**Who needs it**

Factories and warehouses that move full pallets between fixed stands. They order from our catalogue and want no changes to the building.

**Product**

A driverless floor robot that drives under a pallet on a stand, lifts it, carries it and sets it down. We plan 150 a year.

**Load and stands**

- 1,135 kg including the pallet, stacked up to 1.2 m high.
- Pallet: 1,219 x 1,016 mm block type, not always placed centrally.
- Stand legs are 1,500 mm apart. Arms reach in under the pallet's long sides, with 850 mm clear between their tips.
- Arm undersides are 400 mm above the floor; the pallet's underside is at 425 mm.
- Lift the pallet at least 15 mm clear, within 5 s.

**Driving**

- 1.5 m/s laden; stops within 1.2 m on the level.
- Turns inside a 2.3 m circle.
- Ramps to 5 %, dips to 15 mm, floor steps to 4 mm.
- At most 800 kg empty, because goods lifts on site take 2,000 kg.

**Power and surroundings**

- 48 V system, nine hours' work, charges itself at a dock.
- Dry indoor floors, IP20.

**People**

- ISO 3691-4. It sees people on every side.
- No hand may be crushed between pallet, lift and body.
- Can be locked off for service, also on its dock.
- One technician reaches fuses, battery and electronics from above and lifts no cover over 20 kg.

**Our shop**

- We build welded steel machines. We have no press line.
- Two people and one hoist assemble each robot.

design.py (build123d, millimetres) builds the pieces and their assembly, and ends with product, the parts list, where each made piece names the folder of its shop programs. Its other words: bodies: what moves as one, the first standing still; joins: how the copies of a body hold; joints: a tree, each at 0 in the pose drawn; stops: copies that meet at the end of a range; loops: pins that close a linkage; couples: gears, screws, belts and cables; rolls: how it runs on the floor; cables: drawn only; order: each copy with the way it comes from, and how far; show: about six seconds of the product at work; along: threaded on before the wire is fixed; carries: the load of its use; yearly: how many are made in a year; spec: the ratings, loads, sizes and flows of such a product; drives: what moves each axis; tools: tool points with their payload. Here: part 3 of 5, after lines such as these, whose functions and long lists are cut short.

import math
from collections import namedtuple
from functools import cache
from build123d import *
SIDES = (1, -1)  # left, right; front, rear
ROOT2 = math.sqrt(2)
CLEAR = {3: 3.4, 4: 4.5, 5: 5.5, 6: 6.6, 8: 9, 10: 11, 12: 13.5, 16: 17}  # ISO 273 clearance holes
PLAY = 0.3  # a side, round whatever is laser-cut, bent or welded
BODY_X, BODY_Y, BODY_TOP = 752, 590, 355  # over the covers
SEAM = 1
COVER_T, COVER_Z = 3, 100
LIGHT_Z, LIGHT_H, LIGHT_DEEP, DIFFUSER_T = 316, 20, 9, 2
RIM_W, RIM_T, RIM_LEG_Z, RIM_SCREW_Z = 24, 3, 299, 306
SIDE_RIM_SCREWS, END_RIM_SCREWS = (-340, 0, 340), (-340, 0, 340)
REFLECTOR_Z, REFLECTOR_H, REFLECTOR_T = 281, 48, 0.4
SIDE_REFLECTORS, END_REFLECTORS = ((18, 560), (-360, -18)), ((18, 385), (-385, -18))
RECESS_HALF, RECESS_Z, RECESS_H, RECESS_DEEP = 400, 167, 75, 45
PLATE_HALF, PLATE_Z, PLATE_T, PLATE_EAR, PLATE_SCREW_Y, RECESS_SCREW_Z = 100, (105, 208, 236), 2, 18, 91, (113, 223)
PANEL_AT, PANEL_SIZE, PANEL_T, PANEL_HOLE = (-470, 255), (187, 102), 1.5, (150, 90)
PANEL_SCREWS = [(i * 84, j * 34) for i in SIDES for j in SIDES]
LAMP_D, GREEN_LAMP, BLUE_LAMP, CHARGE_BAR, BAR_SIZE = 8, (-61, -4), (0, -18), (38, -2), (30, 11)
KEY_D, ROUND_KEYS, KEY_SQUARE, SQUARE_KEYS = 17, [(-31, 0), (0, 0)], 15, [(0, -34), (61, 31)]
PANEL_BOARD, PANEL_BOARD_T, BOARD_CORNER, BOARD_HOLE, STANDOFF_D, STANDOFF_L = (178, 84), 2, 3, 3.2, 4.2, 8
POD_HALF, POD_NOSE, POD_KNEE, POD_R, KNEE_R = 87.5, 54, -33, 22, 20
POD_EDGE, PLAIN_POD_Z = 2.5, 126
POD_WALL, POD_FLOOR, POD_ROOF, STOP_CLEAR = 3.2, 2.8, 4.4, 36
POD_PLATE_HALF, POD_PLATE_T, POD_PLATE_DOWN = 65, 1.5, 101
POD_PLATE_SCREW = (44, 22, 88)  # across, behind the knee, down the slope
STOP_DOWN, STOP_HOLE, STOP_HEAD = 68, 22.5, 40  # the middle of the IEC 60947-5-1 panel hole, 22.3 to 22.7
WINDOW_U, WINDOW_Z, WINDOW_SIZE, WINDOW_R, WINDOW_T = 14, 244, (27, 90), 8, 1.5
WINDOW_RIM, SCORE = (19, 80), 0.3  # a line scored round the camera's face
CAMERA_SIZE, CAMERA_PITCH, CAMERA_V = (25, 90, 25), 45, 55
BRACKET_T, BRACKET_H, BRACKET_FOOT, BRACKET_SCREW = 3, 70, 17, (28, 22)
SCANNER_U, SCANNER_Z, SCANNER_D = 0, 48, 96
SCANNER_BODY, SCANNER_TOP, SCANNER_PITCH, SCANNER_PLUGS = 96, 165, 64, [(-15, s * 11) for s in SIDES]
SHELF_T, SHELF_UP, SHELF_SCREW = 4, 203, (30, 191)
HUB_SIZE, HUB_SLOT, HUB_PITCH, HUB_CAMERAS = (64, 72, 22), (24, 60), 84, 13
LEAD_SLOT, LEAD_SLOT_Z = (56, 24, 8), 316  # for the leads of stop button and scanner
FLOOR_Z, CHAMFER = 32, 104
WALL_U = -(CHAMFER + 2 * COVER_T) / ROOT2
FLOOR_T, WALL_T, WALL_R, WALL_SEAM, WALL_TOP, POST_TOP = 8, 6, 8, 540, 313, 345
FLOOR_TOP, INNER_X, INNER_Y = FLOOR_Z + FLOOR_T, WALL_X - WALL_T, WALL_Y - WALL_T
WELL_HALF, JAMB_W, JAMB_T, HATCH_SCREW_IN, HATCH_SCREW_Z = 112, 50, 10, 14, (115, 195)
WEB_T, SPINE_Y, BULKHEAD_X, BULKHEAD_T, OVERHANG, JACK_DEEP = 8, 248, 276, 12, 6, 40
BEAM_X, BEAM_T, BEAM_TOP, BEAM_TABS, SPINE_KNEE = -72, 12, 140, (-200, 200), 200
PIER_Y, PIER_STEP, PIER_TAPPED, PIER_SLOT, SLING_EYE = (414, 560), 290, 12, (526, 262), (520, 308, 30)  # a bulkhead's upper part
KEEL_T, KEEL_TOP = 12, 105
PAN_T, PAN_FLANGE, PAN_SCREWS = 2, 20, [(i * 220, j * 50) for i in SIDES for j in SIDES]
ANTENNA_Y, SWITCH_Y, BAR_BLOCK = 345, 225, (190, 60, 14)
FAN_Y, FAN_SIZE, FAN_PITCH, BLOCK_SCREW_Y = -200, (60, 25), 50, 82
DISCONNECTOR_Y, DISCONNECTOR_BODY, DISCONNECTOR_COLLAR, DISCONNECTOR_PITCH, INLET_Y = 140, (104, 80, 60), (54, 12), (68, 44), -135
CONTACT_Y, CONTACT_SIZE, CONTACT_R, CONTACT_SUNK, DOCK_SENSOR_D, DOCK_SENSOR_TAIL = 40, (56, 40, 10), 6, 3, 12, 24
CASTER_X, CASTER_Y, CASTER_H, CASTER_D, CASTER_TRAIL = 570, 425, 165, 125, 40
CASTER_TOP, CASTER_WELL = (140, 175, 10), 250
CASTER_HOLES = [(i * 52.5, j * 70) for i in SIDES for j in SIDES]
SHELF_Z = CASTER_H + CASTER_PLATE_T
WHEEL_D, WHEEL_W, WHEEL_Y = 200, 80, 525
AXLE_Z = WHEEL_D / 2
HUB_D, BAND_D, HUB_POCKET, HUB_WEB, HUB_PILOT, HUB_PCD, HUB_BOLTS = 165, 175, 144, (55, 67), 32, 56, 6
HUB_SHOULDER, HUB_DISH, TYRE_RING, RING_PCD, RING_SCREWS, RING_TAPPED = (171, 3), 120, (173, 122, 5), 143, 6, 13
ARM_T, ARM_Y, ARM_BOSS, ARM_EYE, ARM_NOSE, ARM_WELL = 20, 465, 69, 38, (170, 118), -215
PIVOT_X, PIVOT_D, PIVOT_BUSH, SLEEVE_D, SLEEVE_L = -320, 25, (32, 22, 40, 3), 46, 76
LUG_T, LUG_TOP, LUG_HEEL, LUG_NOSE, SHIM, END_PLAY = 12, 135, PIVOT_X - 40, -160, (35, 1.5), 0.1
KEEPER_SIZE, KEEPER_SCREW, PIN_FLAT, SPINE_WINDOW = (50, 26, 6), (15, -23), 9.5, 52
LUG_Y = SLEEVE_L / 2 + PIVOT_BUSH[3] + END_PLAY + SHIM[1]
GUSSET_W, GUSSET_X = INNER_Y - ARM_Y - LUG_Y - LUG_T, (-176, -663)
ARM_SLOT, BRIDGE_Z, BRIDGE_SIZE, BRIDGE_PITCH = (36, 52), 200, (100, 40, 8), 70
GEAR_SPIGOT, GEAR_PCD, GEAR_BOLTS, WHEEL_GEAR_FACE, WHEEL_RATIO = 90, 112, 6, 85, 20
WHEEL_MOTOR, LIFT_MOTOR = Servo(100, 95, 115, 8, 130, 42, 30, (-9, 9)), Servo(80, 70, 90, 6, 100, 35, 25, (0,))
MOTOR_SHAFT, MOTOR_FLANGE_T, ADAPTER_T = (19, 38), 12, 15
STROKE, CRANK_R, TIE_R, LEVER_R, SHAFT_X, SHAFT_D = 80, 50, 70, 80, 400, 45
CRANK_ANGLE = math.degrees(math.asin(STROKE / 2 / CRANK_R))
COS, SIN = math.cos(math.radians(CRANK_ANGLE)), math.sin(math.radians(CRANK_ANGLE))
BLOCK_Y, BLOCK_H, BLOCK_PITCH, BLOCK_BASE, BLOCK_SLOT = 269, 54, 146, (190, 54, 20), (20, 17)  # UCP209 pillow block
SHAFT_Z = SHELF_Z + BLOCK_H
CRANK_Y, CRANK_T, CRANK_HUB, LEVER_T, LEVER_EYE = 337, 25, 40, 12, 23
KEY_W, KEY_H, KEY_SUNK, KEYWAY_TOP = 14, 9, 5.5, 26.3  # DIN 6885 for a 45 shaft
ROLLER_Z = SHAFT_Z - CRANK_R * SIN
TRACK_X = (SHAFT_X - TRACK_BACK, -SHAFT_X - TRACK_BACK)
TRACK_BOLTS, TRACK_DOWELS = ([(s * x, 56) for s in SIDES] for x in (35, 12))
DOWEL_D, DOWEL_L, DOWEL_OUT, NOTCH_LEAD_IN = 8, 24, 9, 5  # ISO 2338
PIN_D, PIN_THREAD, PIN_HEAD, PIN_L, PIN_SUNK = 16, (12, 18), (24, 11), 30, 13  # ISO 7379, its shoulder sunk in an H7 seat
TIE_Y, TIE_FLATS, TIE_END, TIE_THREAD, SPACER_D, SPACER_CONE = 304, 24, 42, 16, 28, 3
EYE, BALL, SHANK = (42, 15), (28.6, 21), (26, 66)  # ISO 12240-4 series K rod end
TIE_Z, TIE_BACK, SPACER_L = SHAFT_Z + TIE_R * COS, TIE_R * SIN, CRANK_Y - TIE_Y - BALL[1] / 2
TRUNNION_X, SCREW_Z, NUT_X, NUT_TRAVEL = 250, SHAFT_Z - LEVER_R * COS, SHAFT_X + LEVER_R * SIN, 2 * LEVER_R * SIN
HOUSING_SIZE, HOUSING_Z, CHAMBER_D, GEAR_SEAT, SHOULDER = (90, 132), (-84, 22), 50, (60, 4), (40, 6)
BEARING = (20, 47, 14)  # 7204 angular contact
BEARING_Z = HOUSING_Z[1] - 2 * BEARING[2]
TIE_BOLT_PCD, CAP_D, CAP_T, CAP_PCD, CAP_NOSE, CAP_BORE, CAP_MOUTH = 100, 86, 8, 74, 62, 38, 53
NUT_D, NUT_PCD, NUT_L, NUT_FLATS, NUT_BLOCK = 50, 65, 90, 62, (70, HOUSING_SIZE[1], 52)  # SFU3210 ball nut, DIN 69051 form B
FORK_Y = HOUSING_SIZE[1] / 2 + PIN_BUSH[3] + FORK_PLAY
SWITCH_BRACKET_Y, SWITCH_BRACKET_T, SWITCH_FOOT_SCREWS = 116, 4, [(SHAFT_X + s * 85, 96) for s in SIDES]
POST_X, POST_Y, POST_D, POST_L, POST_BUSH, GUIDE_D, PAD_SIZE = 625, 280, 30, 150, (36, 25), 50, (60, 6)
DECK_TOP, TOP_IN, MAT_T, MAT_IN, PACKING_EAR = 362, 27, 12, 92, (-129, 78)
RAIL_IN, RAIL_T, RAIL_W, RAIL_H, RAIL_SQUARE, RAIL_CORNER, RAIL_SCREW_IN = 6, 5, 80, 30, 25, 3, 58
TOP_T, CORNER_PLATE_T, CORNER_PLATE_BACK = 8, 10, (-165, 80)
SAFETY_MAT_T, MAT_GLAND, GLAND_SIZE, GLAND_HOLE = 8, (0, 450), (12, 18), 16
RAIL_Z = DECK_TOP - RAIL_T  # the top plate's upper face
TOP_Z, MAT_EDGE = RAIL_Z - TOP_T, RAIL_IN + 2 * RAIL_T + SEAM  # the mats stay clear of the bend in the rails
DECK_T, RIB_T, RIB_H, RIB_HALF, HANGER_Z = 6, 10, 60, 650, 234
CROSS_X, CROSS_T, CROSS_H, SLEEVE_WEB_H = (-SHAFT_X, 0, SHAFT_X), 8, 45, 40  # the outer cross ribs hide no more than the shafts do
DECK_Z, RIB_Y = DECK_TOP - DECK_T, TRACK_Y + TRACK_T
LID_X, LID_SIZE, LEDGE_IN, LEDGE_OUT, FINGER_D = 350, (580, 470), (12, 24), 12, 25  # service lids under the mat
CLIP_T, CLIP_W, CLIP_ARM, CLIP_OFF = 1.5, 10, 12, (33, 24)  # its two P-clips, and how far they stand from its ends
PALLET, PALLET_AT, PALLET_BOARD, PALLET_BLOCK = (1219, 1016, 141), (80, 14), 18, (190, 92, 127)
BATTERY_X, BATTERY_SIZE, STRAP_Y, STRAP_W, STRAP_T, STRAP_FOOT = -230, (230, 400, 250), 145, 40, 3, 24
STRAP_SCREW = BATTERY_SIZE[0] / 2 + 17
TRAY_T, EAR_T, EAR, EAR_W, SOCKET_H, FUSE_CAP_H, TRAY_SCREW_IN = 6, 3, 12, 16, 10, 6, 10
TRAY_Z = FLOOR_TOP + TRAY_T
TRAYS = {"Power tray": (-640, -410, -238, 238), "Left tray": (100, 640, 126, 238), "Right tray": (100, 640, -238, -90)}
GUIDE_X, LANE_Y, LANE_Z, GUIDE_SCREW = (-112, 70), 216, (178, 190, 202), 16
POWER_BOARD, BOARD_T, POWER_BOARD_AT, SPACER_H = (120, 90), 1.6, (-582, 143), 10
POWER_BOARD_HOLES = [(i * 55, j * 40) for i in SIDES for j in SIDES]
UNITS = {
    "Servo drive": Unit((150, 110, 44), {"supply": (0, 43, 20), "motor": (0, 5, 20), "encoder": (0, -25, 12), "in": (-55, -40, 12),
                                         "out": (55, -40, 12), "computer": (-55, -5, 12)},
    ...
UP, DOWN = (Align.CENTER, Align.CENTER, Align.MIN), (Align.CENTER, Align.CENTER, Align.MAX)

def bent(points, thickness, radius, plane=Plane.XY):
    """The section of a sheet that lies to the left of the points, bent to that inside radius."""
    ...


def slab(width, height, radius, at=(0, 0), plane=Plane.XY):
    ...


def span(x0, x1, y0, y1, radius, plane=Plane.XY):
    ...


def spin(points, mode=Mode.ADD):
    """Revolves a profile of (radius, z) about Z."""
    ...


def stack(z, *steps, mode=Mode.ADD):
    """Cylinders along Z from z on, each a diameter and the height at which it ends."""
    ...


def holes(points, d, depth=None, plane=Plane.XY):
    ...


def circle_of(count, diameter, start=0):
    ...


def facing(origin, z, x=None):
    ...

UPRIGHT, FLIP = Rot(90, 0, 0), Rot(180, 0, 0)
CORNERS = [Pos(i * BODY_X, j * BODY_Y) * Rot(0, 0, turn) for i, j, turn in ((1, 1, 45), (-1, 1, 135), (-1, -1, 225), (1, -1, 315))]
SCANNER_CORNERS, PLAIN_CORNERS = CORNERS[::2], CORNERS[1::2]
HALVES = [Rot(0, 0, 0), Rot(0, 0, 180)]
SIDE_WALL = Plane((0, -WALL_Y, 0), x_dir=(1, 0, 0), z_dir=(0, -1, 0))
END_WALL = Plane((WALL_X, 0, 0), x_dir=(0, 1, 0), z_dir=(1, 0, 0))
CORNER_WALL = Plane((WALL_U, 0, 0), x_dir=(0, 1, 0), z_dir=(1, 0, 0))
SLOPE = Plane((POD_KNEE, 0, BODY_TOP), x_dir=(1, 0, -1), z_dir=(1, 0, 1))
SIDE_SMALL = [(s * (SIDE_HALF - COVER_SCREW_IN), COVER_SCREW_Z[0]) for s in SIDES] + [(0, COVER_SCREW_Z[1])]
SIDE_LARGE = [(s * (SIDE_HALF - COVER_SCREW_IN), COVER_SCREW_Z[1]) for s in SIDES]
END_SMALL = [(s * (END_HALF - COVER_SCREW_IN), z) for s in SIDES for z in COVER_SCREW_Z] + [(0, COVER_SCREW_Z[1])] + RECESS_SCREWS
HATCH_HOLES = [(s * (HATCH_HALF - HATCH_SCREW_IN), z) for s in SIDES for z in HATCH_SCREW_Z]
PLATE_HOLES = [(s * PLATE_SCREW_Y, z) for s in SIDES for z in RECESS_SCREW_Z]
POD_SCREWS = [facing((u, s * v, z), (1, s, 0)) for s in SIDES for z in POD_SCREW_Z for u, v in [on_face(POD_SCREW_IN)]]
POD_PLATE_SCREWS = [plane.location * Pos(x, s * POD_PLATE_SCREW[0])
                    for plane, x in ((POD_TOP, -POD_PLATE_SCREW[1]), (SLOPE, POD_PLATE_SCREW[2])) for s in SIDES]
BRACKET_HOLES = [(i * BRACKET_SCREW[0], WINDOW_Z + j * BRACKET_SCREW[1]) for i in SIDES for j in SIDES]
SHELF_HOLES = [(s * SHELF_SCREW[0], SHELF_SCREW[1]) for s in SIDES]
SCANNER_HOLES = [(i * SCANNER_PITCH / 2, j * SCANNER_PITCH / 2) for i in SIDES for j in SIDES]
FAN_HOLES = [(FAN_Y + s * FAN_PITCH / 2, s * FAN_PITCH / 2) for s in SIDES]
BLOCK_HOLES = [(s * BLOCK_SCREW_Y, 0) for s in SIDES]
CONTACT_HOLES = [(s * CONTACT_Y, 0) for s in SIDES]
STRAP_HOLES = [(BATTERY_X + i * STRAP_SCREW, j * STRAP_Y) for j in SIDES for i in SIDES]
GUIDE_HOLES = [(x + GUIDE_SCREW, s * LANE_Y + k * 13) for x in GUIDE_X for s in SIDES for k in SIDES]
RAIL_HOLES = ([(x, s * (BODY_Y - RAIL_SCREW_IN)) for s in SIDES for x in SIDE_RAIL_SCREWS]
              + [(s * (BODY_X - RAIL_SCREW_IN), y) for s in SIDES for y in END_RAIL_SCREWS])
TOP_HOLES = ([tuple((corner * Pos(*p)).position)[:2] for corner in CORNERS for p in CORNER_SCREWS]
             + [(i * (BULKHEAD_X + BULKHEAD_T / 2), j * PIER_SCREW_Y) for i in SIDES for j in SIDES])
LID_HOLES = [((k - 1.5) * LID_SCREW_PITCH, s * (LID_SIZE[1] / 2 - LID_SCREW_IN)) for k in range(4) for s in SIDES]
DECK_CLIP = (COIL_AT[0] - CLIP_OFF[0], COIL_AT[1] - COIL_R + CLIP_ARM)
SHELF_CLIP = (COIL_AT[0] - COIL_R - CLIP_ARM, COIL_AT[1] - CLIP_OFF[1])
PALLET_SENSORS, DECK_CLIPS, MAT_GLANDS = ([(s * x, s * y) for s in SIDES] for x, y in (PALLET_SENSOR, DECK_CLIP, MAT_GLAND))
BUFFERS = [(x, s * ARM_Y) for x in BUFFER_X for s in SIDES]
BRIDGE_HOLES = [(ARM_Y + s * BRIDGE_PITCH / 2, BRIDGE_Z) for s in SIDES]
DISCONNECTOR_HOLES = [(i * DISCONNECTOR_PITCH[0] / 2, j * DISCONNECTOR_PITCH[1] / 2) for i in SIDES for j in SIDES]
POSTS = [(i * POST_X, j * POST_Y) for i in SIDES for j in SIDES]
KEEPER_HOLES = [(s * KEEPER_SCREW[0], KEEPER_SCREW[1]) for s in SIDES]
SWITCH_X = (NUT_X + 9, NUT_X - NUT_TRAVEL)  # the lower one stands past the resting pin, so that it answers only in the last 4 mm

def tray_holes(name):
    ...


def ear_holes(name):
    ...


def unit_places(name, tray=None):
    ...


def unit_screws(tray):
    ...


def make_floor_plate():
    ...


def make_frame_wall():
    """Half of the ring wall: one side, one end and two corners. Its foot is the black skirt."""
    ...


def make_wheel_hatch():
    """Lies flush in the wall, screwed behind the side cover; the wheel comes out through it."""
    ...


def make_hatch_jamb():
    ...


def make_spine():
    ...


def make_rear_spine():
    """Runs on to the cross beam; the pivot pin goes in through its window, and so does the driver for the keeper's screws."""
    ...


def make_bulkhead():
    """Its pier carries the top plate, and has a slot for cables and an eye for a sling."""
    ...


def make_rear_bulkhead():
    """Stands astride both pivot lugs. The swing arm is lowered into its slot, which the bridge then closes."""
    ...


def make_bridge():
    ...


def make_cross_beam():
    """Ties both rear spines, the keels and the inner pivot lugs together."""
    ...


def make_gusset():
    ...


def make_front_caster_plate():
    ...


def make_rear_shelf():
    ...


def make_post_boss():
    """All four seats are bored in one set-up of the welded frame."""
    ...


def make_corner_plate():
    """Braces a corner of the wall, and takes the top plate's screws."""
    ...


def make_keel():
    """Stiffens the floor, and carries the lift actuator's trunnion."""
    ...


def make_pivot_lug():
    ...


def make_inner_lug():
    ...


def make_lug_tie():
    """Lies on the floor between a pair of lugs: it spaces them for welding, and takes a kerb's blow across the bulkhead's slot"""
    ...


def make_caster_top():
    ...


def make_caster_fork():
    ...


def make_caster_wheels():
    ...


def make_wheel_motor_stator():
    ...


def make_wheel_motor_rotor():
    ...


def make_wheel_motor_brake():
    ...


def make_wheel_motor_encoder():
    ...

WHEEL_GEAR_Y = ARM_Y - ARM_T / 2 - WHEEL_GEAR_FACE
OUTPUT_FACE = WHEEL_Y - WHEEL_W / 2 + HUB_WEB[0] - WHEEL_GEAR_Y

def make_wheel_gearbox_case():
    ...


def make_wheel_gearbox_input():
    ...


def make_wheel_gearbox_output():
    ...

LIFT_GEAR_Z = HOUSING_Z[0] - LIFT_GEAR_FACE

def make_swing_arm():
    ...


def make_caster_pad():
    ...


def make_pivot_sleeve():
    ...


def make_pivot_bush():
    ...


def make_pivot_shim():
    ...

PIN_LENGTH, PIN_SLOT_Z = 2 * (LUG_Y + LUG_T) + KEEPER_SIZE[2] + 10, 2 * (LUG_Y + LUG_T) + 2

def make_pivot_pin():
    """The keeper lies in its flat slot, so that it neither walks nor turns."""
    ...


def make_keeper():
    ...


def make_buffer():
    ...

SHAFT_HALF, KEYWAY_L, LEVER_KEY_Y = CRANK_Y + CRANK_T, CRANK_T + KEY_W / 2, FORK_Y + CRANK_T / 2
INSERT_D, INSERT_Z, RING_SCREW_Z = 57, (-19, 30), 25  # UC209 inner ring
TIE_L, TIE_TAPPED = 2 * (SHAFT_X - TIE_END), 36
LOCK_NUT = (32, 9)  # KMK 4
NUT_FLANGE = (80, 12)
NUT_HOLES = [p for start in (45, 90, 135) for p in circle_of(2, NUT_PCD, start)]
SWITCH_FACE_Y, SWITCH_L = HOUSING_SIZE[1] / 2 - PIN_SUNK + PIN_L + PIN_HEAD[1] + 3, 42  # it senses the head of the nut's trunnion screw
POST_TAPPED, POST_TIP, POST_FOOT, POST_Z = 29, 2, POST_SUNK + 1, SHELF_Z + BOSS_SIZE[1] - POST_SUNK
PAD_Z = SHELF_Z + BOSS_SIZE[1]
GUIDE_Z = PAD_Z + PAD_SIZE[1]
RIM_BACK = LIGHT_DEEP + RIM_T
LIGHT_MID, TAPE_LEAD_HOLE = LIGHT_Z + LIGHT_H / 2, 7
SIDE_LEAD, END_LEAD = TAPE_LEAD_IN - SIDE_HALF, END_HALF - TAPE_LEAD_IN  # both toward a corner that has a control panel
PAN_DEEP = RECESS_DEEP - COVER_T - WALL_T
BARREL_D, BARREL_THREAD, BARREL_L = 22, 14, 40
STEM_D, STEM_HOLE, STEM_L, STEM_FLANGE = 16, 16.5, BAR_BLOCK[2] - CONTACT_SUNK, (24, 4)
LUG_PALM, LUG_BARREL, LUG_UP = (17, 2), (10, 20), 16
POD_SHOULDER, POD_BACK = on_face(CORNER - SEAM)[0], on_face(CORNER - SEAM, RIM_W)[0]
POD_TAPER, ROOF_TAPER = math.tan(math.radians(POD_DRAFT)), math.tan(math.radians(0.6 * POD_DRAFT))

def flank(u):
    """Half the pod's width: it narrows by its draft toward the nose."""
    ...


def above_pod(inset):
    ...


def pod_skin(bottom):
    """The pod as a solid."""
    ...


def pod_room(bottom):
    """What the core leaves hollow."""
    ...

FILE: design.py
def pod_window(side):
    """The seat for the pane, and the opening behind it."""
    seat = Plane.XZ.offset(side * (flank(WINDOW_U) - WINDOW_T))
    with BuildPart() as part:
        extrude(slab(WINDOW_SIZE[0] + 2 * PLAY, WINDOW_SIZE[1] + 2 * PLAY, WINDOW_R, (WINDOW_U, WINDOW_Z), seat), side * POD_HALF)
        extrude(slab(WINDOW_SIZE[0] - 6, WINDOW_SIZE[1] - 6, WINDOW_R - 3, (WINDOW_U, WINDOW_Z), seat), -side * POD_WALL)
    return part.part


def pod_moulding(bottom):
    with BuildPart() as recess:
        extrude(above_pod(POD_PLATE_T), POD_PLATE_HALF + SEAM, both=True)
        extrude(span(-200, POD_PLATE_DOWN + SEAM, -POD_PLATE_HALF - SEAM, POD_PLATE_HALF + SEAM, 12, SLOPE), 200, both=True, mode=Mode.INTERSECT)
    with BuildPart() as part:
        add(pod_skin(bottom))
        add([pod_room(bottom), recess.part, *[pod_window(s) for s in SIDES]], mode=Mode.SUBTRACT)
    return part.part


def pod(bottom):
    with BuildPart() as part:
        add(pod_moulding(bottom))
        with Locations(*POD_PLATE_SCREWS):
            Hole(CLEAR[4] / 2, 2 * POD_ROOF)
        with Locations(*POD_SCREWS):
            Hole(CLEAR[5] / 2, COVER_T + 1)
        holes([(STOP_DOWN, 0)], STOP_CLEAR, 2 * POD_ROOF, SLOPE)
    return part.part


def make_scanner_pod():
    return pod(COVER_Z)


def make_plain_pod():
    return pod(PLAIN_POD_Z)


def make_pod_plate():
    down = POD_PLATE_DOWN / ROOT2
    with BuildPart() as part:
        extrude(bent([(POD_KNEE + down, BODY_TOP - down), (POD_KNEE, BODY_TOP), (POD_BACK, BODY_TOP)], POD_PLATE_T, KNEE_R - POD_PLATE_T, Plane.XZ),
                POD_PLATE_HALF, both=True)
        fillet(part.edges().filter_by(lambda e: abs(e.length - POD_PLATE_T) < 1e-3).sort_by(Axis.X)[-2:], 12)
        with Locations(*POD_PLATE_SCREWS):
            Hole(CLEAR[4] / 2, 2 * POD_PLATE_T)
        holes([(STOP_DOWN, 0)], STOP_HOLE, 2 * POD_PLATE_T, SLOPE)
    return part.part


STOP_NECK, STOP_TOP, STOP_TAIL = 17, 41, BARREL_L + SOCKET_H


def make_stop_body():
    with BuildPart() as part:
        stack(-STOP_TAIL, (12, -BARREL_L), (BARREL_D - 2, -BARREL_THREAD), (BARREL_D, 0), (30, 11), (24, STOP_NECK))
    return part.part


def make_stop_button():
    r = STOP_HEAD / 2
    with BuildPart() as part:
        spin([(0, STOP_NECK), (r - 4, STOP_NECK), (r - 3, STOP_NECK + 9), (r, STOP_NECK + 12), (r, STOP_TOP - 3, 4), (r / 2, STOP_TOP), (0, STOP_TOP)])
    return part.part


def make_sensor_window():
    with BuildPart() as part:
        extrude(slab(*WINDOW_SIZE, WINDOW_R), WINDOW_T)
        with BuildSketch(Plane.XY.offset(WINDOW_T)):
            for more, mode in ((SCORE, Mode.ADD), (-SCORE, Mode.SUBTRACT)):
                SlotOverall(WINDOW_RIM[1] + more, WINDOW_RIM[0] + more, rotation=90, mode=mode)
        extrude(amount=-SCORE, mode=Mode.SUBTRACT)
    return part.part


def make_depth_camera():
    width, height, deep = CAMERA_SIZE
    with BuildPart() as part:
        with BuildSketch():
            SlotOverall(height, width, rotation=90)
        extrude(amount=deep)
        holes([(0, y, deep) for y in (-30, -5, 20, 32)], 8, 1)
        holes([(0, s * CAMERA_PITCH / 2) for s in SIDES], 3, 5)
    return part.part


def make_camera_bracket():
    """An angle in the pod's own frame, about the camera's mid height."""
    with BuildPart() as part:
        extrude(bent([(WINDOW_U + 11, CAMERA_V), (WALL_U, CAMERA_V), (WALL_U, BRACKET_FOOT)], BRACKET_T, BRACKET_T + 1), BRACKET_H / 2, both=True)
        holes([(BRACKET_SCREW[0], s * BRACKET_SCREW[1]) for s in SIDES], CLEAR[5], plane=Plane.YZ)
        holes([(WINDOW_U, s * CAMERA_PITCH / 2) for s in SIDES], CLEAR[3], plane=Plane.XZ)
        holes([(WINDOW_U, 0)], 12, plane=Plane.XZ)
    return part.part


def make_scanner():
    r, foot = SCANNER_D / 2, SCANNER_Z
    with BuildPart() as part:
        spin([(0, foot), (r - 1, foot, 4), (r, foot + 14), (r - 4, foot + 16), (r - 2, COVER_Z + 6), (0, COVER_Z + 6)])
        extrude(slab(SCANNER_BODY, SCANNER_BODY, 20, plane=Plane.XY.offset(SCANNER_TOP)), COVER_Z + 6 - SCANNER_TOP)
        extrude(span(-r, -r / 2, -r / 2, r / 2, 4, Plane.XY.offset(foot + 14)), COVER_Z - foot)  # the post in its blind sector
        with Locations((0, 0, foot + 30)):  # status lamps
            with PolarLocations(r - 4, 7, -45, 90, endpoint=True):
                Box(4, 6, 3)
        with Locations(*[(*p, SCANNER_TOP) for p in SCANNER_PLUGS]):
            Cylinder(7, 14, align=UP)
        holes(SCANNER_HOLES, 5, 10, Plane.XY.offset(SCANNER_TOP))
    return part.part


def make_scanner_bracket():
    with BuildPart() as part:
        extrude(bent([(WALL_U, SHELF_UP), (WALL_U, SCANNER_TOP), (SCANNER_U + SCANNER_BODY / 2 - 5, SCANNER_TOP)], SHELF_T, SHELF_T, Plane.XZ),
                SCANNER_BODY / 2 - 4, both=True)
        holes(SHELF_HOLES, CLEAR[6], plane=Plane.YZ)
        holes([(SCANNER_U + x, y, SCANNER_TOP) for x, y in SCANNER_HOLES], CLEAR[5])
        holes([(SCANNER_U + x, y, SCANNER_TOP) for x, y in SCANNER_PLUGS], 17)
    return part.part


HUB_SOCKETS = {"computer": (0, 0, 16), "panel": (-20, 0, 14)}


def make_pod_hub():
    """Its two camera sockets look out through the wall; z = 0 lies on the inside of the wall."""
    with BuildPart() as part:
        extrude(slab(24, HUB_PITCH + 12, 5), EAR_T)
        extrude(slab(*HUB_SIZE[:2], 5), HUB_SIZE[2])
        for x, y, d in HUB_SOCKETS.values():
            with Locations((x, y, HUB_SIZE[2])):
                Cylinder(d / 2, SOCKET_H, align=UP)
        with Locations(*[(0, s * HUB_CAMERAS) for s in SIDES]):
            Cylinder(7, SOCKET_H, align=DOWN)
        holes([(0, s * HUB_PITCH / 2) for s in SIDES], CLEAR[4])
    return part.part


# ---------------------------------------------------------------- battery and electronics

BATTERY_LUGS = {"plus": (-95, 22), "minus": (-60, 22), "enable": (100, 12), "data": (-180, 12)}  # y and size
LUG_X, LUG_Z = 30 - BATTERY_SIZE[0] / 2, BATTERY_SIZE[2] + 11


def make_battery():
    with BuildPart() as part:
        extrude(slab(*BATTERY_SIZE[:2], 8), BATTERY_SIZE[2])
        chamfer(part.edges().group_by(Axis.Z)[-1], 4)
        with Locations(*[(0, s * STRAP_Y, BATTERY_SIZE[2]) for s in SIDES]):  # seats for the straps
            Box(BATTERY_SIZE[0], STRAP_W, 2 * STRAP_SEAT, mode=Mode.SUBTRACT)
        for y, size in BATTERY_LUGS.values():
            with Locations((LUG_X, y, BATTERY_SIZE[2])):
                Box(30, size, 22, align=(Align.MIN, Align.CENTER, Align.MIN))
    return part.part


STRAP_SEAT, LINING_T, LINING_SQUEEZED, LINING_LEG = 2, 3, 2.5, 40
STRAP_NEAR, STRAP_H, STRAP_R = BATTERY_SIZE[0] / 2 + LINING_SQUEEZED, BATTERY_SIZE[2] - STRAP_SEAT + LINING_SQUEEZED, STRAP_T


def make_battery_strap():
    near, height = STRAP_NEAR, STRAP_H
    half = [(near, height), (near, 0), (near + STRAP_FOOT, 0)]
    with BuildPart() as part:
        extrude(bent([(-x, z) for x, z in half[::-1]] + half, STRAP_T, STRAP_R, Plane.XZ), STRAP_W / 2, both=True)
        holes([(s * STRAP_SCREW, 0) for s in SIDES], CLEAR[6], 2 * STRAP_T)
    return part.part


def make_strap_lining():
    x, z = BATTERY_SIZE[0] / 2, BATTERY_SIZE[2] - STRAP_SEAT
    with BuildPart() as part:
        extrude(bent([(-x, z - LINING_LEG), (-x, z), (x, z), (x, z - LINING_LEG)], LINING_T, 0.5, Plane.XZ), STRAP_W / 2, both=True)
    return part.part


GUIDE_WINDOW, GUIDE_MID, LINER_T = (42, 48, 8), LANE_Z[1] - FLOOR_TOP, 2


def liner(window, length):
    def ring_of(more):
        return slab(window[0] + 2 * more, window[1] + 2 * more, window[2] + more)

    with BuildPart() as part:
        extrude(ring_of(0.1), -length)
        extrude(ring_of(3), LINER_T)
        extrude(ring_of(-LINER_T), length, both=True, mode=Mode.SUBTRACT)
    return part.part


def make_guide_liner():
    return liner(GUIDE_WINDOW, BRACKET_T + 1)


def make_slot_liner():
    return liner(LEAD_SLOT, BULKHEAD_T + 1)


def make_cable_guide():
    half, top = GUIDE_WINDOW[0] / 2 + 7, GUIDE_MID + GUIDE_WINDOW[1] / 2 + 8
    with BuildPart() as part:
        extrude(bent([(0, top), (0, 0), (GUIDE_SCREW + 11, 0)], BRACKET_T, BRACKET_T + 1, Plane.XZ), half, both=True)
        extrude(slab(*GUIDE_WINDOW, (0, GUIDE_MID), Plane.YZ), BRACKET_T, mode=Mode.SUBTRACT)
        holes([(GUIDE_SCREW, y - LANE_Y) for _, y in GUIDE_HOLES[:2]], CLEAR[6], 2 * BRACKET_T)
    return part.part


def tray(name):
    with BuildPart() as part:
        extrude(span(*TRAYS[name], 6), TRAY_T)
        holes(tray_holes(name), CLEAR[6])
        holes([(p.position.X, p.position.Y) for p in unit_screws(name)], 4)
        if name == "Power tray":
            holes([(p.position.X, p.position.Y) for p in AT["Board spacer"]], 3)
    return part.part


def make_power_tray():
    return tray("Power tray")


def make_left_tray():
    return tray("Left tray")


def make_right_tray():
    return tray("Right tray")


@cache
def make_unit(name):
    """A boxed unit with two ears; keyed sockets and the caps of its fuses on top, and cooling ribs down the sides of the large ones."""
    (length, width, height), sockets, _, fuses = UNITS[name]
    with BuildPart() as part:
        for s, (_, y) in zip(SIDES, ear_holes(name)):
            extrude(slab(2 * EAR, EAR_W, 3, (s * length / 2, y)), EAR_T)
        extrude(slab(length, width, 3), height)
        if length > 120:
            with Locations((0, 0, EAR_T + 3)):
                with GridLocations(14, width, int(length / 14) - 1, 2):
                    Box(7, 8, height, align=UP, mode=Mode.SUBTRACT)
        for x, y, d in sockets.values():
            with Locations((x, y, height - 1)):
                Cylinder(d / 2, SOCKET_H + 1, align=UP)
        for x, y, *cap in fuses:
            extrude(slab(*cap, 2, (x, y), Plane.XY.offset(height)), FUSE_CAP_H)
        holes(ear_holes(name), CLEAR[4])
    return part.part


def make_power_board():
    with BuildPart() as part:
        extrude(slab(*POWER_BOARD, BOARD_CORNER), BOARD_T)
        holes(POWER_BOARD_HOLES, BOARD_HOLE)
    return part.part


def make_board_spacer():
    with BuildPart() as part:
        with BuildSketch():
            RegularPolygon(5.5 / 2, 6, major_radius=False)
        extrude(amount=SPACER_H)
        Cylinder(3 / 2, 5, align=DOWN)
        holes([(0, 0, SPACER_H)], 3, 7)
    return part.part


# ---------------------------------------------------------------- standard screws and nuts

# Screws are class 10.9 from M8 up and 8.8 below; those in running gear, lift and brackets are put in with medium threadlocker.
FASTENERS = {
    "Caster bolt": "ISO4762 M12x25", "Post bolt": "ISO4762 M12x45", "Pillow block bolt": "ISO4762 M14x40", "Track bolt": "ISO4762 M10x25",
    "Track dowel": f"ISO2338 {DOWEL_D}x{DOWEL_L}", "Bridge bolt": "ISO4762 M10x20", "Tie rod nut": "ISO4035 M16",
    "Top screw": "ISO10642 M6x16", "Lid screw": "ISO10642 M6x12", "Disconnector screw": "ISO7380 M5x10",
    "Hub bolt": "ISO4762 M10x25", "Gearbox bolt": "ISO4762 M8x30", "Wheel motor bolt": "ISO4762 M8x25", "Keeper screw": "ISO4762 M6x16",
    "Lift motor bolt": "ISO4762 M6x25", "Housing bolt": "ISO4762 M8x120", "Cap screw": "ISO4762 M6x20", "Nut screw": "ISO4762 M8x25",
    "Set screw": "ISO4026 M8x12", "Lever screw": "ISO4026 M8x12", "Ring screw": "ISO4026 M6x6", "End switch nut": "ISO4035 M12x1", "Antenna nut": "ISO4035 M10x1",
    "Tray screw": "ISO4762 M6x12", "Foot screw": "ISO4762 M6x10", "Unit screw": "ISO4762 M4x8", "Board screw": "ISO7380 M3x6",
    "Pan screw": "ISO4762 M4x6", "Fan screw": "ISO7380 M4x10", "Block screw": "ISO4762 M5x12", "Contact bolt": "ISO4762 M8x25",
    "Rim screw": "ISO4762 M4x8", "Rail screw": "ISO10642 M6x12", "Cover screw": "ISO7380 M5x8", "Hatch screw": "ISO10642 M6x16",
    "Plate screw": "ISO7380 M5x10", "Panel screw": "ISO7380 M3x5", "Pod screw": "ISO7380 M5x8", "Pod plate screw": "ISO7380 M4x10",
    "Pod plate nut": "ISO10511 M4", "Camera screw": "ISO4762 M3x6", "Bracket screw": "ISO4762 M5x8", "Hub screw": "ISO4762 M4x8",
    "Scanner screw": "ISO4762 M5x10", "Shelf screw": "ISO4762 M6x10", "Tyre screw": "ISO10642 M6x16", "Tie bolt": "ISO4762 M16x65",
    "Roller nut": "ISO4035 M20x1.5", "Pillow block washer": "ISO7089 M14", "Clip screw": "ISO7380 M5x8", "Dock sensor nut": "ISO4035 M12x1",
}
HEAD_D = {3: 5.5, 4: 7, 5: 8.5, 6: 10, 8: 13, 10: 16, 12: 18, 14: 21, 16: 24}
BUTTON_D = {3: 5.7, 4: 7.6, 5: 9.5, 6: 10.5}
ACROSS_FLATS, HEX_H = {4: 7, 10: 16, 12: 18, 16: 24, 20: 30}, {"ISO10511": 1.25, "ISO4035": 0.5}
WASHER = (15, 28, 2.5)  # ISO 7089 M14


@cache
def standard_part(code):
    kind, size = code.split()
    d, length = [float(n) for n in (size.lstrip("M") + "x0").split("x")[:2]]
    with BuildPart() as part:
        if kind == "ISO7089":
            stack(0, WASHER[1:])
            Hole(WASHER[0] / 2)
            return part.part
        if kind == "ISO2338":
            stack(0, (d, length))
            chamfer(part.edges().filter_by(GeomType.CIRCLE), d / 10)
            return part.part
        if kind in HEX_H:
            with BuildSketch():
                RegularPolygon(ACROSS_FLATS[d] / 2, 6, major_radius=False)
            extrude(amount=HEX_H[kind] * d)
            Hole(d / 2)
            return part.part
        head = {"ISO4762": lambda: [(d / 2, 0), (HEAD_D[d] / 2, 0), (HEAD_D[d] / 2, d), (0, d)],
                "ISO7380": lambda: [(d / 2, 0), (BUTTON_D[d] / 2, 0), (BUTTON_D[d] / 2, 0.1 * d), (0.78 * d, 0.33 * d), (0.42 * d, 0.55 * d), (0, 0.55 * d)],
                "ISO10642": lambda: [(d / 2, -0.62 * d), (1.12 * d, 0), (0, 0)],
                "ISO4026": lambda: [(d / 2, 0), (0, 0)]}[kind]()
        spin([(0, -length), (d / 2, -length), *head])
        with BuildSketch(Plane.XY.offset(head[-1][1])):
            RegularPolygon(0.3 * d, 6, major_radius=False)
        extrude(amount=-0.4 * d, mode=Mode.SUBTRACT)
    return part.part


def make_fastener(name):
    return standard_part(FASTENERS[name])


# ---------------------------------------------------------------- where each copy stands

def lying(y0, y1):
    """For a plate drawn in x and z that fills y0 to y1."""
    return Pos(0, max(y0, y1), 0) * UPRIGHT


def across(x0, x1, side=1):
    """For a plate drawn in y and z that fills x0 to x1."""
    return facing((min(x0, x1) if side > 0 else max(x0, x1), 0, 0), (side, 0, 0), (0, side, 0))


def spots(bases, points, z=0, turn=Rot(0, 0, 0)):
    return [base * Pos(*p) * Pos(0, 0, z) * turn for base in bases for p in points]


HERE = [Pos(0, 0, 0)]
QUARTERS = [(i, j) for i in SIDES for j in SIDES]

SIDE_FACES, END_FACES = ([half * wall.location for half in HALVES] for wall in (SIDE_WALL, END_WALL))
SIDE_EDGES = [half * Pos(0, -BODY_Y, 0) for half in HALVES]
END_EDGES = [half * Pos(BODY_X, 0, 0) * Rot(0, 0, 90) for half in HALVES]
CORNER_FACES = [corner * CORNER_WALL.location for corner in CORNERS]
PANELS = spots(SIDE_FACES, [PANEL_AT], COVER_T)
PANS = spots(END_FACES, [(0, RECESS_Z)], COVER_T - RECESS_DEEP)
DISCONNECTOR = PANS[1] * Pos(DISCONNECTOR_Y, 0)
CASTERS = [Pos(i * CASTER_X, j * CASTER_Y) for i, j in QUARTERS]
BULKHEADS = [across(i * BULKHEAD_X, i * (BULKHEAD_X + BULKHEAD_T), j) for i, j in QUARTERS]
BRIDGES = [across(-BULKHEAD_X, BRIDGE_SIZE[2] - BULKHEAD_X, s) for s in SIDES]
LIDS = [Pos(s * LID_X, 0, DECK_Z) for s in SIDES]
CLIPS = spots(HALVES, [DECK_CLIP], DECK_Z, FLIP) + spots(HALVES, [SHELF_CLIP], SHELF_Z, Rot(0, 0, -90))
DRIVES = [facing((0, s * WHEEL_GEAR_Y, AXLE_Z), (0, s, 0), (-s, 0, 0)) for s in SIDES]
WHEELS = spots(DRIVES, [(0, 0)], OUTPUT_FACE - HUB_WEB[0])
PIVOTS = [facing((PIVOT_X, s * ARM_Y, AXLE_Z), (0, -s, 0), (s, 0, 0)) for s in SIDES]  # z points inboard
SHAFTS = [Pos(s * SHAFT_X, 0, SHAFT_Z) * UPRIGHT * Rot(0, 0, CRANK_ANGLE) for s in SIDES]  # z points to the right
CRANKS = [shaft * Pos(0, 0, z) for shaft in SHAFTS for z in (-SHAFT_HALF, CRANK_Y)]
LEVERS = [SHAFTS[0] * Rot(0, 0, 90) * turn * Pos(0, 0, FORK_Y) for turn in (FLIP, HERE[0])]
KEY_SEAT = Pos(SHAFT_D / 2 - KEY_SUNK, 0)
ON_KEY = KEY_SEAT * Pos(KEY_H + 12, 0, CRANK_T / 2) * Rot(0, 90, 0)
PILLOWS = [facing((i * SHAFT_X, j * BLOCK_Y, SHAFT_Z), (0, -j, 0), (j, 0, 0)) for i, j in QUARTERS]
BLOCK_FEET = [Pos(i * SHAFT_X + k * BLOCK_PITCH / 2, j * BLOCK_Y, SHELF_Z + BLOCK_BASE[2]) for i, j in QUARTERS for k in SIDES]
ROLLERS = [facing((i * SHAFT_X - CRANK_R * COS, j * SHAFT_HALF, ROLLER_Z), (0, j, 0)) for i, j in QUARTERS]
TRACKS = [facing((x, s * RIB_Y, ROLLER_Z), (0, -s, 0), (s, 0, 0)) for x in TRACK_X for s in SIDES]  # z points inboard
TIES = [facing((-SHAFT_X - TIE_BACK + TIE_END, s * TIE_Y, TIE_Z), (1, 0, 0), (0, 0, 1)) for s in SIDES]
TIE_PINS = [facing((i * SHAFT_X - TIE_BACK, j * CRANK_Y, TIE_Z), (0, -j, 0), (-i, 0, 0)) for i, j in QUARTERS]  # z points inboard
ACTUATOR = facing((TRUNNION_X, 0, SCREW_Z), (1, 0, 0), (0, 0, -1))
LIFT_DRIVE, NUT = ACTUATOR * Pos(0, 0, LIFT_GEAR_Z), ACTUATOR * Pos(0, 0, NUT_X - TRUNNION_X)
STOPS = [corner * SLOPE.location * Pos(STOP_DOWN, 0) for corner in CORNERS]
BRACKETS = [corner * Pos(0, 0, WINDOW_Z) * turn for corner in CORNERS for turn in (HERE[0], FLIP)]
CAMERAS = [bracket * facing((WINDOW_U, CAMERA_V, 0), (0, 1, 0), (-1, 0, 0)) for bracket in BRACKETS]
HUBS = spots(CORNER_FACES, [(0, WINDOW_Z)], -WALL_T, Rot(0, 180, 0))
POWER_BOARD_PLACE = Pos(*POWER_BOARD_AT, TRAY_Z + SPACER_H) * Rot(0, 0, 90)
BATTERY = Pos(BATTERY_X, 0, FLOOR_TOP)
STRAPS = spots([BATTERY], [(0, s * STRAP_Y) for s in SIDES])
GUIDES = [Pos(x, s * LANE_Y, FLOOR_TOP) for x in GUIDE_X for s in SIDES]


def reflectors(faces, ends):
    return spots(faces, [((a + b) / 2, REFLECTOR_Z) for a, b in ends], COVER_T)


AT = {
    "Floor plate": [Pos(0, 0, FLOOR_Z)],
    "Frame wall": HALVES,
    "Spine": [lying(s * SPINE_Y, s * (SPINE_Y + WEB_T)) for s in SIDES],
    "Rear spine": [HALVES[1] * lying(-s * SPINE_Y, -s * (SPINE_Y + WEB_T)) for s in SIDES],
    "Bulkhead": BULKHEADS[:2], "Rear bulkhead": BULKHEADS[2:],
    "Cross beam": [across(BEAM_X - BEAM_T, BEAM_X)],
    "Gusset": [Pos(0, s * y) * across(x, x + WEB_T, s) for x, y in zip(GUSSET_X, (INNER_Y - GUSSET_W, SPINE_Y + WEB_T)) for s in SIDES],
    "Front caster plate": [Pos(0, 0, CASTER_H), Pos(0, 0, SHELF_Z) * FLIP],
    "Rear shelf": [HALVES[1] * Pos(0, 0, SHELF_Z) * FLIP, HALVES[1] * Pos(0, 0, CASTER_H)],
    "Post boss": spots(HERE, POSTS, SHELF_Z),
    "Corner plate": spots(CORNERS, [(0, 0)], TOP_Z - CORNER_PLATE_T),
    "Keel": [lying(s * FORK_Y, s * (FORK_Y + KEEL_T)) for s in SIDES],
    "Pivot lug": [lying(s * (ARM_Y + LUG_Y), s * (ARM_Y + LUG_Y + LUG_T)) for s in SIDES],
    "Inner lug": [lying(s * (ARM_Y - LUG_Y), s * (ARM_Y - LUG_Y - LUG_T)) for s in SIDES],
    "Lug tie": spots(HERE, [(0, s * ARM_Y) for s in SIDES], FLOOR_TOP),
    "Hatch jamb": [face * turn for face in SIDE_FACES for turn in (Pos(0, 0, -WALL_T - JAMB_T), Pos(0, 0, -WALL_T) * Rot(0, 180, 0))],
    "Wheel hatch": spots(SIDE_FACES, [(0, 0)], -WALL_T), "Hatch screw": spots(SIDE_FACES, HATCH_HOLES),
    "Caster top": CASTERS, "Caster fork": CASTERS,
    "Caster wheels": spots(CASTERS, [(-CASTER_TRAIL, 0)], CASTER_D / 2, UPRIGHT),
    "Caster bolt": spots(CASTERS, CASTER_HOLES, CASTER_H - CASTER_TOP[2], FLIP),

    "Swing arm": [Pos(0, 0, AXLE_Z) * lying(s * ARM_Y - ARM_T / 2, s * ARM_Y + ARM_T / 2) for s in SIDES],
    "Pivot sleeve": spots(PIVOTS, [(0, 0)], -SLEEVE_L / 2),
    "Pivot bush": [pivot * turn * Pos(0, 0, SLEEVE_L / 2) for pivot in PIVOTS for turn in (HERE[0], FLIP)],
    "Caster pad": spots(CASTERS[2:], [(0, 0)], CASTER_H),
    "Pivot shim": [pivot * turn * Pos(0, 0, LUG_Y - SHIM[1]) for pivot in PIVOTS for turn in (HERE[0], FLIP)],
    "Pivot pin": spots(PIVOTS, [(0, 0)], LUG_Y + LUG_T - PIN_SLOT_Z),
    "Keeper": spots(PIVOTS, [(0, 0)], LUG_Y + LUG_T),
    "Keeper screw": spots(PIVOTS, KEEPER_HOLES, LUG_Y + LUG_T + KEEPER_SIZE[2]),
    "Buffer": spots(HERE, BUFFERS, FLOOR_TOP),
    "Bridge": BRIDGES,
    "Bridge bolt": [facing((BRIDGE_SIZE[2] - BULKHEAD_X, s * y, z), (1, 0, 0)) for s in SIDES for y, z in BRIDGE_HOLES],
    **{f"Wheel gearbox {part}": DRIVES for part in ("case", "input", "output")},
    **{f"Wheel motor {part}": DRIVES for part in ("stator", "rotor", "brake", "encoder")},
    "Gearbox bolt": spots(DRIVES, circle_of(GEAR_BOLTS, GEAR_PCD), WHEEL_GEAR_FACE + ARM_T),
    "Wheel motor bolt": spots(DRIVES, circle_of(4, WHEEL_MOTOR.circle, 45), -MOTOR_FLANGE_T, FLIP),
    "Wheel hub": WHEELS, "Tyre band": WHEELS, "Tyre": WHEELS,
    "Tyre ring": spots(WHEELS, [(0, 0)], WHEEL_W), "Tyre screw": spots(WHEELS, circle_of(RING_SCREWS, RING_PCD), WHEEL_W + TYRE_RING[2]),
    "Hub bolt": spots(WHEELS, circle_of(HUB_BOLTS, HUB_PCD), HUB_WEB[1]),

    "Lift shaft": SHAFTS,
    "Lever": LEVERS, "Lever key": [lever * KEY_SEAT for lever in LEVERS], "Lever screw": [lever * ON_KEY for lever in LEVERS],
    "Crank": CRANKS, "Key": [crank * KEY_SEAT for crank in CRANKS], "Set screw": [crank * ON_KEY for crank in CRANKS],
    "Pillow block": PILLOWS, "Pillow block ring": PILLOWS,
    "Ring screw": spots(PILLOWS, [(0, INSERT_D / 2)], RING_SCREW_Z, Rot(-90, 0, 0)),
    "Pillow block washer": BLOCK_FEET, "Pillow block bolt": spots(BLOCK_FEET, [(0, 0)], WASHER[2]),
    "Roller stud": ROLLERS, "Roller": ROLLERS, "Roller nut": spots(ROLLERS, [(0, 0)], -CRANK_T, FLIP),
    "Track": TRACKS, "Track bolt": spots(TRACKS, TRACK_BOLTS, -RIB_T, FLIP), "Track dowel": spots(TRACKS, TRACK_DOWELS, DOWEL_L - DOWEL_OUT, FLIP),
    "Tie rod": TIES,
    "Rod end": spots(TIE_PINS[::2] + TIE_PINS[1::2], [(0, 0)], CRANK_Y - TIE_Y), "Rod end ball": spots(TIE_PINS, [(0, 0)], CRANK_Y - TIE_Y),
    "Tie rod nut": [tie * end for tie in TIES for end in (Pos(0, 0, TIE_L), FLIP)],
    "Tie spacer": TIE_PINS, "Tie bolt": spots(TIE_PINS, [(0, 0)], SPACER_L + BALL[1]),
    "Screw housing": [ACTUATOR], "Ball screw": [ACTUATOR], "Coupling": [ACTUATOR],
    "Bearing outer": spots([ACTUATOR], [(0, 0, 0), (0, 0, BEARING[2])], BEARING_Z),
    "Bearing inner": spots([ACTUATOR], [(0, 0, 0), (0, 0, BEARING[2])], BEARING_Z),
    "Lock nut": spots([ACTUATOR], [(0, 0)], BEARING_Z - LOCK_NUT[1]),
    "Bearing cap": spots([ACTUATOR], [(0, 0)], HOUSING_Z[1]),
    "Cap screw": spots([ACTUATOR], circle_of(4, CAP_PCD, 45), HOUSING_Z[1] + CAP_T),
    "Housing bolt": spots([ACTUATOR], circle_of(4, TIE_BOLT_PCD, 45), HOUSING_Z[1]),
    **{f"Lift gearbox {part}": [LIFT_DRIVE] for part in ("case", "input", "output")},
    **{f"Lift motor {part}": [LIFT_DRIVE] for part in ("stator", "rotor", "brake", "encoder")},
    "Lift motor bolt": spots([LIFT_DRIVE], circle_of(4, LIFT_MOTOR.circle, 45), -MOTOR_FLANGE_T, FLIP),
    "Ball nut": [NUT], "Nut block": [NUT],
    "Nut screw": spots([NUT], NUT_HOLES, NUT_BLOCK[2] / 2 + NUT_FLANGE[1]),
    "Pin bush": [facing((x, s * FORK_Y, SCREW_Z), (0, -s, 0)) for x in (TRUNNION_X, NUT_X) for s in SIDES],
    "Trunnion screw": [facing((x, s * (HOUSING_SIZE[1] / 2 - PIN_SUNK), SCREW_Z), (0, s, 0)) for x in (TRUNNION_X, NUT_X) for s in SIDES],
    "Switch bracket": [Pos(SHAFT_X, 0, FLOOR_TOP)],
    "End switch": [facing((x, SWITCH_FACE_Y, SCREW_Z), (0, 1, 0)) for x in SWITCH_X],
    "End switch nut": [facing((x, y, SCREW_Z), (0, s, 0)) for y, s in ((SWITCH_BRACKET_Y + SWITCH_BRACKET_T, 1), (SWITCH_BRACKET_Y, -1)) for x in SWITCH_X],
    "Guide post": spots(HERE, POSTS, POST_Z), "Rest pad": spots(HERE, POSTS, PAD_Z),
    "Post bolt": spots(HERE, POSTS, CASTER_H, FLIP),
    "Guide sleeve": spots(HERE, POSTS, GUIDE_Z), "Guide bush": spots(HERE, POSTS, GUIDE_Z),

    "Deck plate": [Pos(0, 0, DECK_Z)], "Deck apron": HALVES,
    "Long rib": [lying(s * RIB_Y, s * (RIB_Y + RIB_T)) for s in SIDES],
    "Cross rib": [across(x - CROSS_T / 2, x + CROSS_T / 2) for x in CROSS_X],
    "Sleeve web": [across(i * POST_X - CROSS_T / 2, i * POST_X + CROSS_T / 2, j) for i, j in QUARTERS],
    "Lid ledge": spots(LIDS, [(0, 0)], -DECK_T), "Lid": LIDS, "Lid screw": spots(LIDS, LID_HOLES, DECK_T),
    "Top plate": [Pos(0, 0, TOP_Z)], "Deck seal": [Pos(0, 0, TOP_Z)], "Top screw": spots(HERE, TOP_HOLES, RAIL_Z),
    "Mat packing": spots(HALVES, [(0, 0)], RAIL_Z),
    "Mat": [Pos(0, 0, DECK_TOP)], "Safety mat": spots(HALVES, [(0, 0)], DECK_TOP), "Side mat": spots(HALVES, [(0, 0)], DECK_TOP + SAFETY_MAT_T),
    "Side rail": spots(SIDE_EDGES, [(0, RAIL_IN)], RAIL_Z), "End rail": spots(END_EDGES, [(0, RAIL_IN)], RAIL_Z),
    "Rail screw": spots(HERE, RAIL_HOLES, RAIL_Z + RAIL_T),
    "Pallet sensor": spots(HERE, PALLET_SENSORS, DECK_Z), "Sensor nut": spots(HERE, PALLET_SENSORS, DECK_Z, FLIP),
    "Cable clip": CLIPS, "Clip screw": spots(CLIPS, [(0, 0)], 2 * CLIP_T),
    "Pallet": [Pos(*PALLET_AT, DECK_TOP + MAT_T)],

    "Side cover": SIDE_FACES, "End cover": END_FACES, "Number plate": spots(END_FACES[:1], [(0, 0)], COVER_T),
    "Cover screw": spots(SIDE_FACES, SIDE_SMALL, COVER_T) + spots(END_FACES, END_SMALL, COVER_T) + spots(END_FACES[1:], PLATE_HOLES, COVER_T),
    "Cover bolt": spots(SIDE_FACES, SIDE_LARGE, COVER_T),
    "Plate screw": spots(END_FACES[:1], PLATE_HOLES, COVER_T + PLATE_T),
    "Long reflector": reflectors(SIDE_FACES, SIDE_REFLECTORS[:1]), "Short reflector": reflectors(SIDE_FACES, SIDE_REFLECTORS[1:]),
    "End reflector": reflectors(END_FACES, END_REFLECTORS),
    "Side rim": SIDE_EDGES, "End rim": END_EDGES,
    "Rim screw": [p for faces, along in ((SIDE_FACES, SIDE_RIM_SCREWS), (END_FACES, END_RIM_SCREWS))
                  for p in spots(faces, [(x, RIM_SCREW_Z) for x in along], -WALL_T - RIM_T, FLIP)],
    "Grommet": [edge * facing((x, RIM_BACK, LIGHT_MID), (0, 1, 0)) for edges, x in ((SIDE_EDGES, SIDE_LEAD), (END_EDGES, END_LEAD)) for edge in edges],
    "Side diffuser": spots(SIDE_EDGES, [(0, 0)], LIGHT_MID), "End diffuser": spots(END_EDGES, [(0, 0)], LIGHT_MID),
    "Side LED tape": spots(SIDE_EDGES, [(0, LIGHT_DEEP)], LIGHT_MID), "End LED tape": spots(END_EDGES, [(0, LIGHT_DEEP)], LIGHT_MID),
    "Control panel": PANELS,
    "Green lens": spots(PANELS, [GREEN_LAMP], PANEL_T), "Blue lens": spots(PANELS, [BLUE_LAMP], PANEL_T), "Charge bar": spots(PANELS, [CHARGE_BAR], PANEL_T),
    "Round key": spots(PANELS, ROUND_KEYS, -STANDOFF_L), "Square key": spots(PANELS, SQUARE_KEYS, -STANDOFF_L),
    "Panel board": spots(PANELS, [(0, 0)], -STANDOFF_L - PANEL_BOARD_T),
    "Standoff": spots(PANELS, PANEL_SCREWS, 0, FLIP),
    "Panel screw": spots(PANELS, PANEL_SCREWS, -STANDOFF_L - PANEL_BOARD_T, FLIP) + spots(PANELS, PANEL_SCREWS, PANEL_T),

    "Recess pan": PANS[:1], "Rear pan": PANS[1:],
    "Pan screw": spots(PANS, PAN_SCREWS, PAN_DEEP - PAN_T, FLIP),
    "Fan": spots(PANS, [(FAN_Y, 0)], -PAN_T - FAN_SIZE[1]), "Fan screw": spots(PANS, FAN_HOLES),
    "Antenna": spots(PANS, [(ANTENNA_Y, 0)]), "Antenna nut": spots(PANS, [(ANTENNA_Y, 0)], -PAN_T, FLIP),
    "Rotary switch": spots(PANS, [(SWITCH_Y, 0)]), "Switch handle": spots(PANS, [(SWITCH_Y, 0)]),
    "Panel nut": spots(PANS, [(SWITCH_Y, 0)], -PAN_T, FLIP) + spots(STOPS, [(0, 0)], -POD_PLATE_T, FLIP) + spots(PANS[1:], [(INLET_Y, 0)], -PAN_T, FLIP),
    "Disconnector": [DISCONNECTOR], "Disconnector handle": [DISCONNECTOR], "Disconnector screw": spots([DISCONNECTOR], DISCONNECTOR_HOLES),
    "Service inlet": spots(PANS[1:], [(INLET_Y, 0)]),
    "Speaker": PANS[:1], "Charging block": PANS[1:], "Dock sensor": PANS[1:], "Dock sensor nut": spots(PANS[1:], [(0, 0)], -PAN_T, FLIP),
    "Block screw": spots(PANS, BLOCK_HOLES, -PAN_T, FLIP),
    "Charging contact": spots(PANS[1:], CONTACT_HOLES, BAR_BLOCK[2] - CONTACT_SUNK),
    "Contact stem": spots(PANS[1:], CONTACT_HOLES), "Cable lug": spots(PANS[1:], CONTACT_HOLES, -STEM_FLANGE[1], Rot(0, 180, 0)),
    "Contact bolt": spots(PANS[1:], CONTACT_HOLES, -STEM_FLANGE[1] - LUG_PALM[1], FLIP),

    "Scanner pod": SCANNER_CORNERS, "Plain pod": PLAIN_CORNERS, "Pod plate": CORNERS,
    "Pod screw": [corner * screw for corner in CORNERS for screw in POD_SCREWS],
    "Pod plate screw": [corner * screw for corner in CORNERS for screw in POD_PLATE_SCREWS],
    "Pod plate nut": [corner * screw * Pos(0, 0, thinner - POD_ROOF) * FLIP for corner in CORNERS
                      for screw, thinner in zip(POD_PLATE_SCREWS, [(POD_PLATE_SCREW[1] - 4) * ROOF_TAPER] * 2 + [0, 0])],
    "Stop body": STOPS, "Stop button": STOPS,
    "Sensor window": spots(CAMERAS, [(0, 0)], flank(WINDOW_U) - WINDOW_T - CAMERA_V),
    "Depth camera": CAMERAS, "Camera bracket": BRACKETS,
    "Camera screw": spots(CAMERAS, [(0, s * CAMERA_PITCH / 2) for s in SIDES], -BRACKET_T, FLIP),
    "Bracket screw": spots(CORNER_FACES, BRACKET_HOLES, BRACKET_T),
    "Scanner": spots(SCANNER_CORNERS, [(SCANNER_U, 0)]), "Scanner bracket": SCANNER_CORNERS,
    "Scanner screw": spots(SCANNER_CORNERS, [(SCANNER_U + x, y) for x, y in SCANNER_HOLES], SCANNER_TOP + SHELF_T),
    "Shelf screw": spots(CORNER_FACES[::2], SHELF_HOLES, SHELF_T),
    "Pod hub": HUBS, "Hub screw": spots(HUBS, [(0, s * HUB_PITCH / 2) for s in SIDES], EAR_T),

    "Battery": [BATTERY], "Battery strap": STRAPS, "Strap lining": STRAPS,
    "Cable guide": GUIDES, "Guide liner": [guide * facing((BRACKET_T, 0, GUIDE_MID), (1, 0, 0), (0, 1, 0)) for guide in GUIDES],
    "Slot liner": spots(BULKHEADS, [PIER_SLOT], BULKHEAD_T) + spots(CORNER_FACES, [(0, LEAD_SLOT_Z)], -WALL_T, FLIP),
    "Foot screw": spots(HERE, STRAP_HOLES, FLOOR_TOP + STRAP_T) + spots(HERE, GUIDE_HOLES, FLOOR_TOP + BRACKET_T)
                  + spots(HERE, SWITCH_FOOT_SCREWS, FLOOR_TOP + SWITCH_BRACKET_T),
    **{name: [Pos(0, 0, FLOOR_TOP)] for name in TRAYS},
    "Tray screw": spots(HERE, [p for name in TRAYS for p in tray_holes(name)], TRAY_Z),
    **{name: unit_places(name) for name in UNITS},
    "Unit screw": [p for name in TRAYS for p in unit_screws(name)],
    "Power board": [POWER_BOARD_PLACE],
    "Board spacer": spots([POWER_BOARD_PLACE], POWER_BOARD_HOLES, -SPACER_H),
    "Board screw": spots([POWER_BOARD_PLACE], POWER_BOARD_HOLES, BOARD_T),
}


def placed(name, piece):
    return [place * piece for place in AT[name]]


if __name__ == "__main__":
    assembly = Compound(children=[
        *placed("Floor plate", make_floor_plate()),  # Floor plate
        *placed("Frame wall", make_frame_wall()),  # Frame wall
        *placed("Spine", make_spine()),  # Spine
        *placed("Rear spine", make_rear_spine()),  # Rear spine
        *placed("Bulkhead", make_bulkhead()),  # Bulkhead
        *placed("Rear bulkhead", make_rear_bulkhead()),  # Rear bulkhead
        *placed("Cross beam", make_cross_beam()),  # Cross beam
        *placed("Gusset", make_gusset()),  # Gusset
        *placed("Front caster plate", make_front_caster_plate()),  # Front caster plate
        *placed("Rear shelf", make_rear_shelf()),  # Rear shelf
        *placed("Post boss", make_post_boss()),  # Post boss
        *placed("Corner plate", make_corner_plate()),  # Corner plate
        *placed("Keel", make_keel()),  # Keel
        *placed("Pivot lug", make_pivot_lug()),  # Pivot lug
        *placed("Inner lug", make_inner_lug()),  # Inner lug
        *placed("Lug tie", make_lug_tie()),  # Lug tie
        *placed("Hatch jamb", make_hatch_jamb()),  # Hatch jamb
        *placed("Wheel hatch", make_wheel_hatch()),  # Wheel hatch
        *placed("Hatch screw", make_fastener("Hatch screw")),  # Hatch screw
        *placed("Caster top", make_caster_top()),  # Caster top
        *placed("Caster fork", make_caster_fork()),  # Caster fork
        *placed("Caster wheels", make_caster_wheels()),  # Caster wheels
        *placed("Caster bolt", make_fastener("Caster bolt")),  # Caster bolt
        *placed("Swing arm", make_swing_arm()),  # Swing arm
        *placed("Caster pad", make_caster_pad()),  # Caster pad
        *placed("Pivot sleeve", make_pivot_sleeve()),  # Pivot sleeve
        *placed("Pivot bush", make_pivot_bush()),  # Pivot bush
        *placed("Pivot shim", make_pivot_shim()),  # Pivot shim
        *placed("Pivot pin", make_pivot_pin()),  # Pivot pin
        *placed("Keeper", make_keeper()),  # Keeper
        *placed("Keeper screw", make_fastener("Keeper screw")),  # Keeper screw
        *placed("Buffer", make_buffer()),  # Buffer
        *placed("Bridge", make_bridge()),  # Bridge
        *placed("Bridge bolt", make_fastener("Bridge bolt")),  # Bridge bolt
        *placed("Wheel gearbox case", make_wheel_gearbox_case()),  # Wheel gearbox case
        *placed("Wheel gearbox input", make_wheel_gearbox_input()),  # Wheel gearbox input
        *placed("Wheel gearbox output", make_wheel_gearbox_output()),  # Wheel gearbox output
        *placed("Wheel motor stator", make_wheel_motor_stator()),  # Wheel motor stator
        *placed("Wheel motor rotor", make_wheel_motor_rotor()),  # Wheel motor rotor
        *placed("Wheel motor brake", make_wheel_motor_brake()),  # Wheel motor brake
        *placed("Wheel motor encoder", make_wheel_motor_encoder()),  # Wheel motor encoder
        *placed("Gearbox bolt", make_fastener("Gearbox bolt")),  # Gearbox bolt
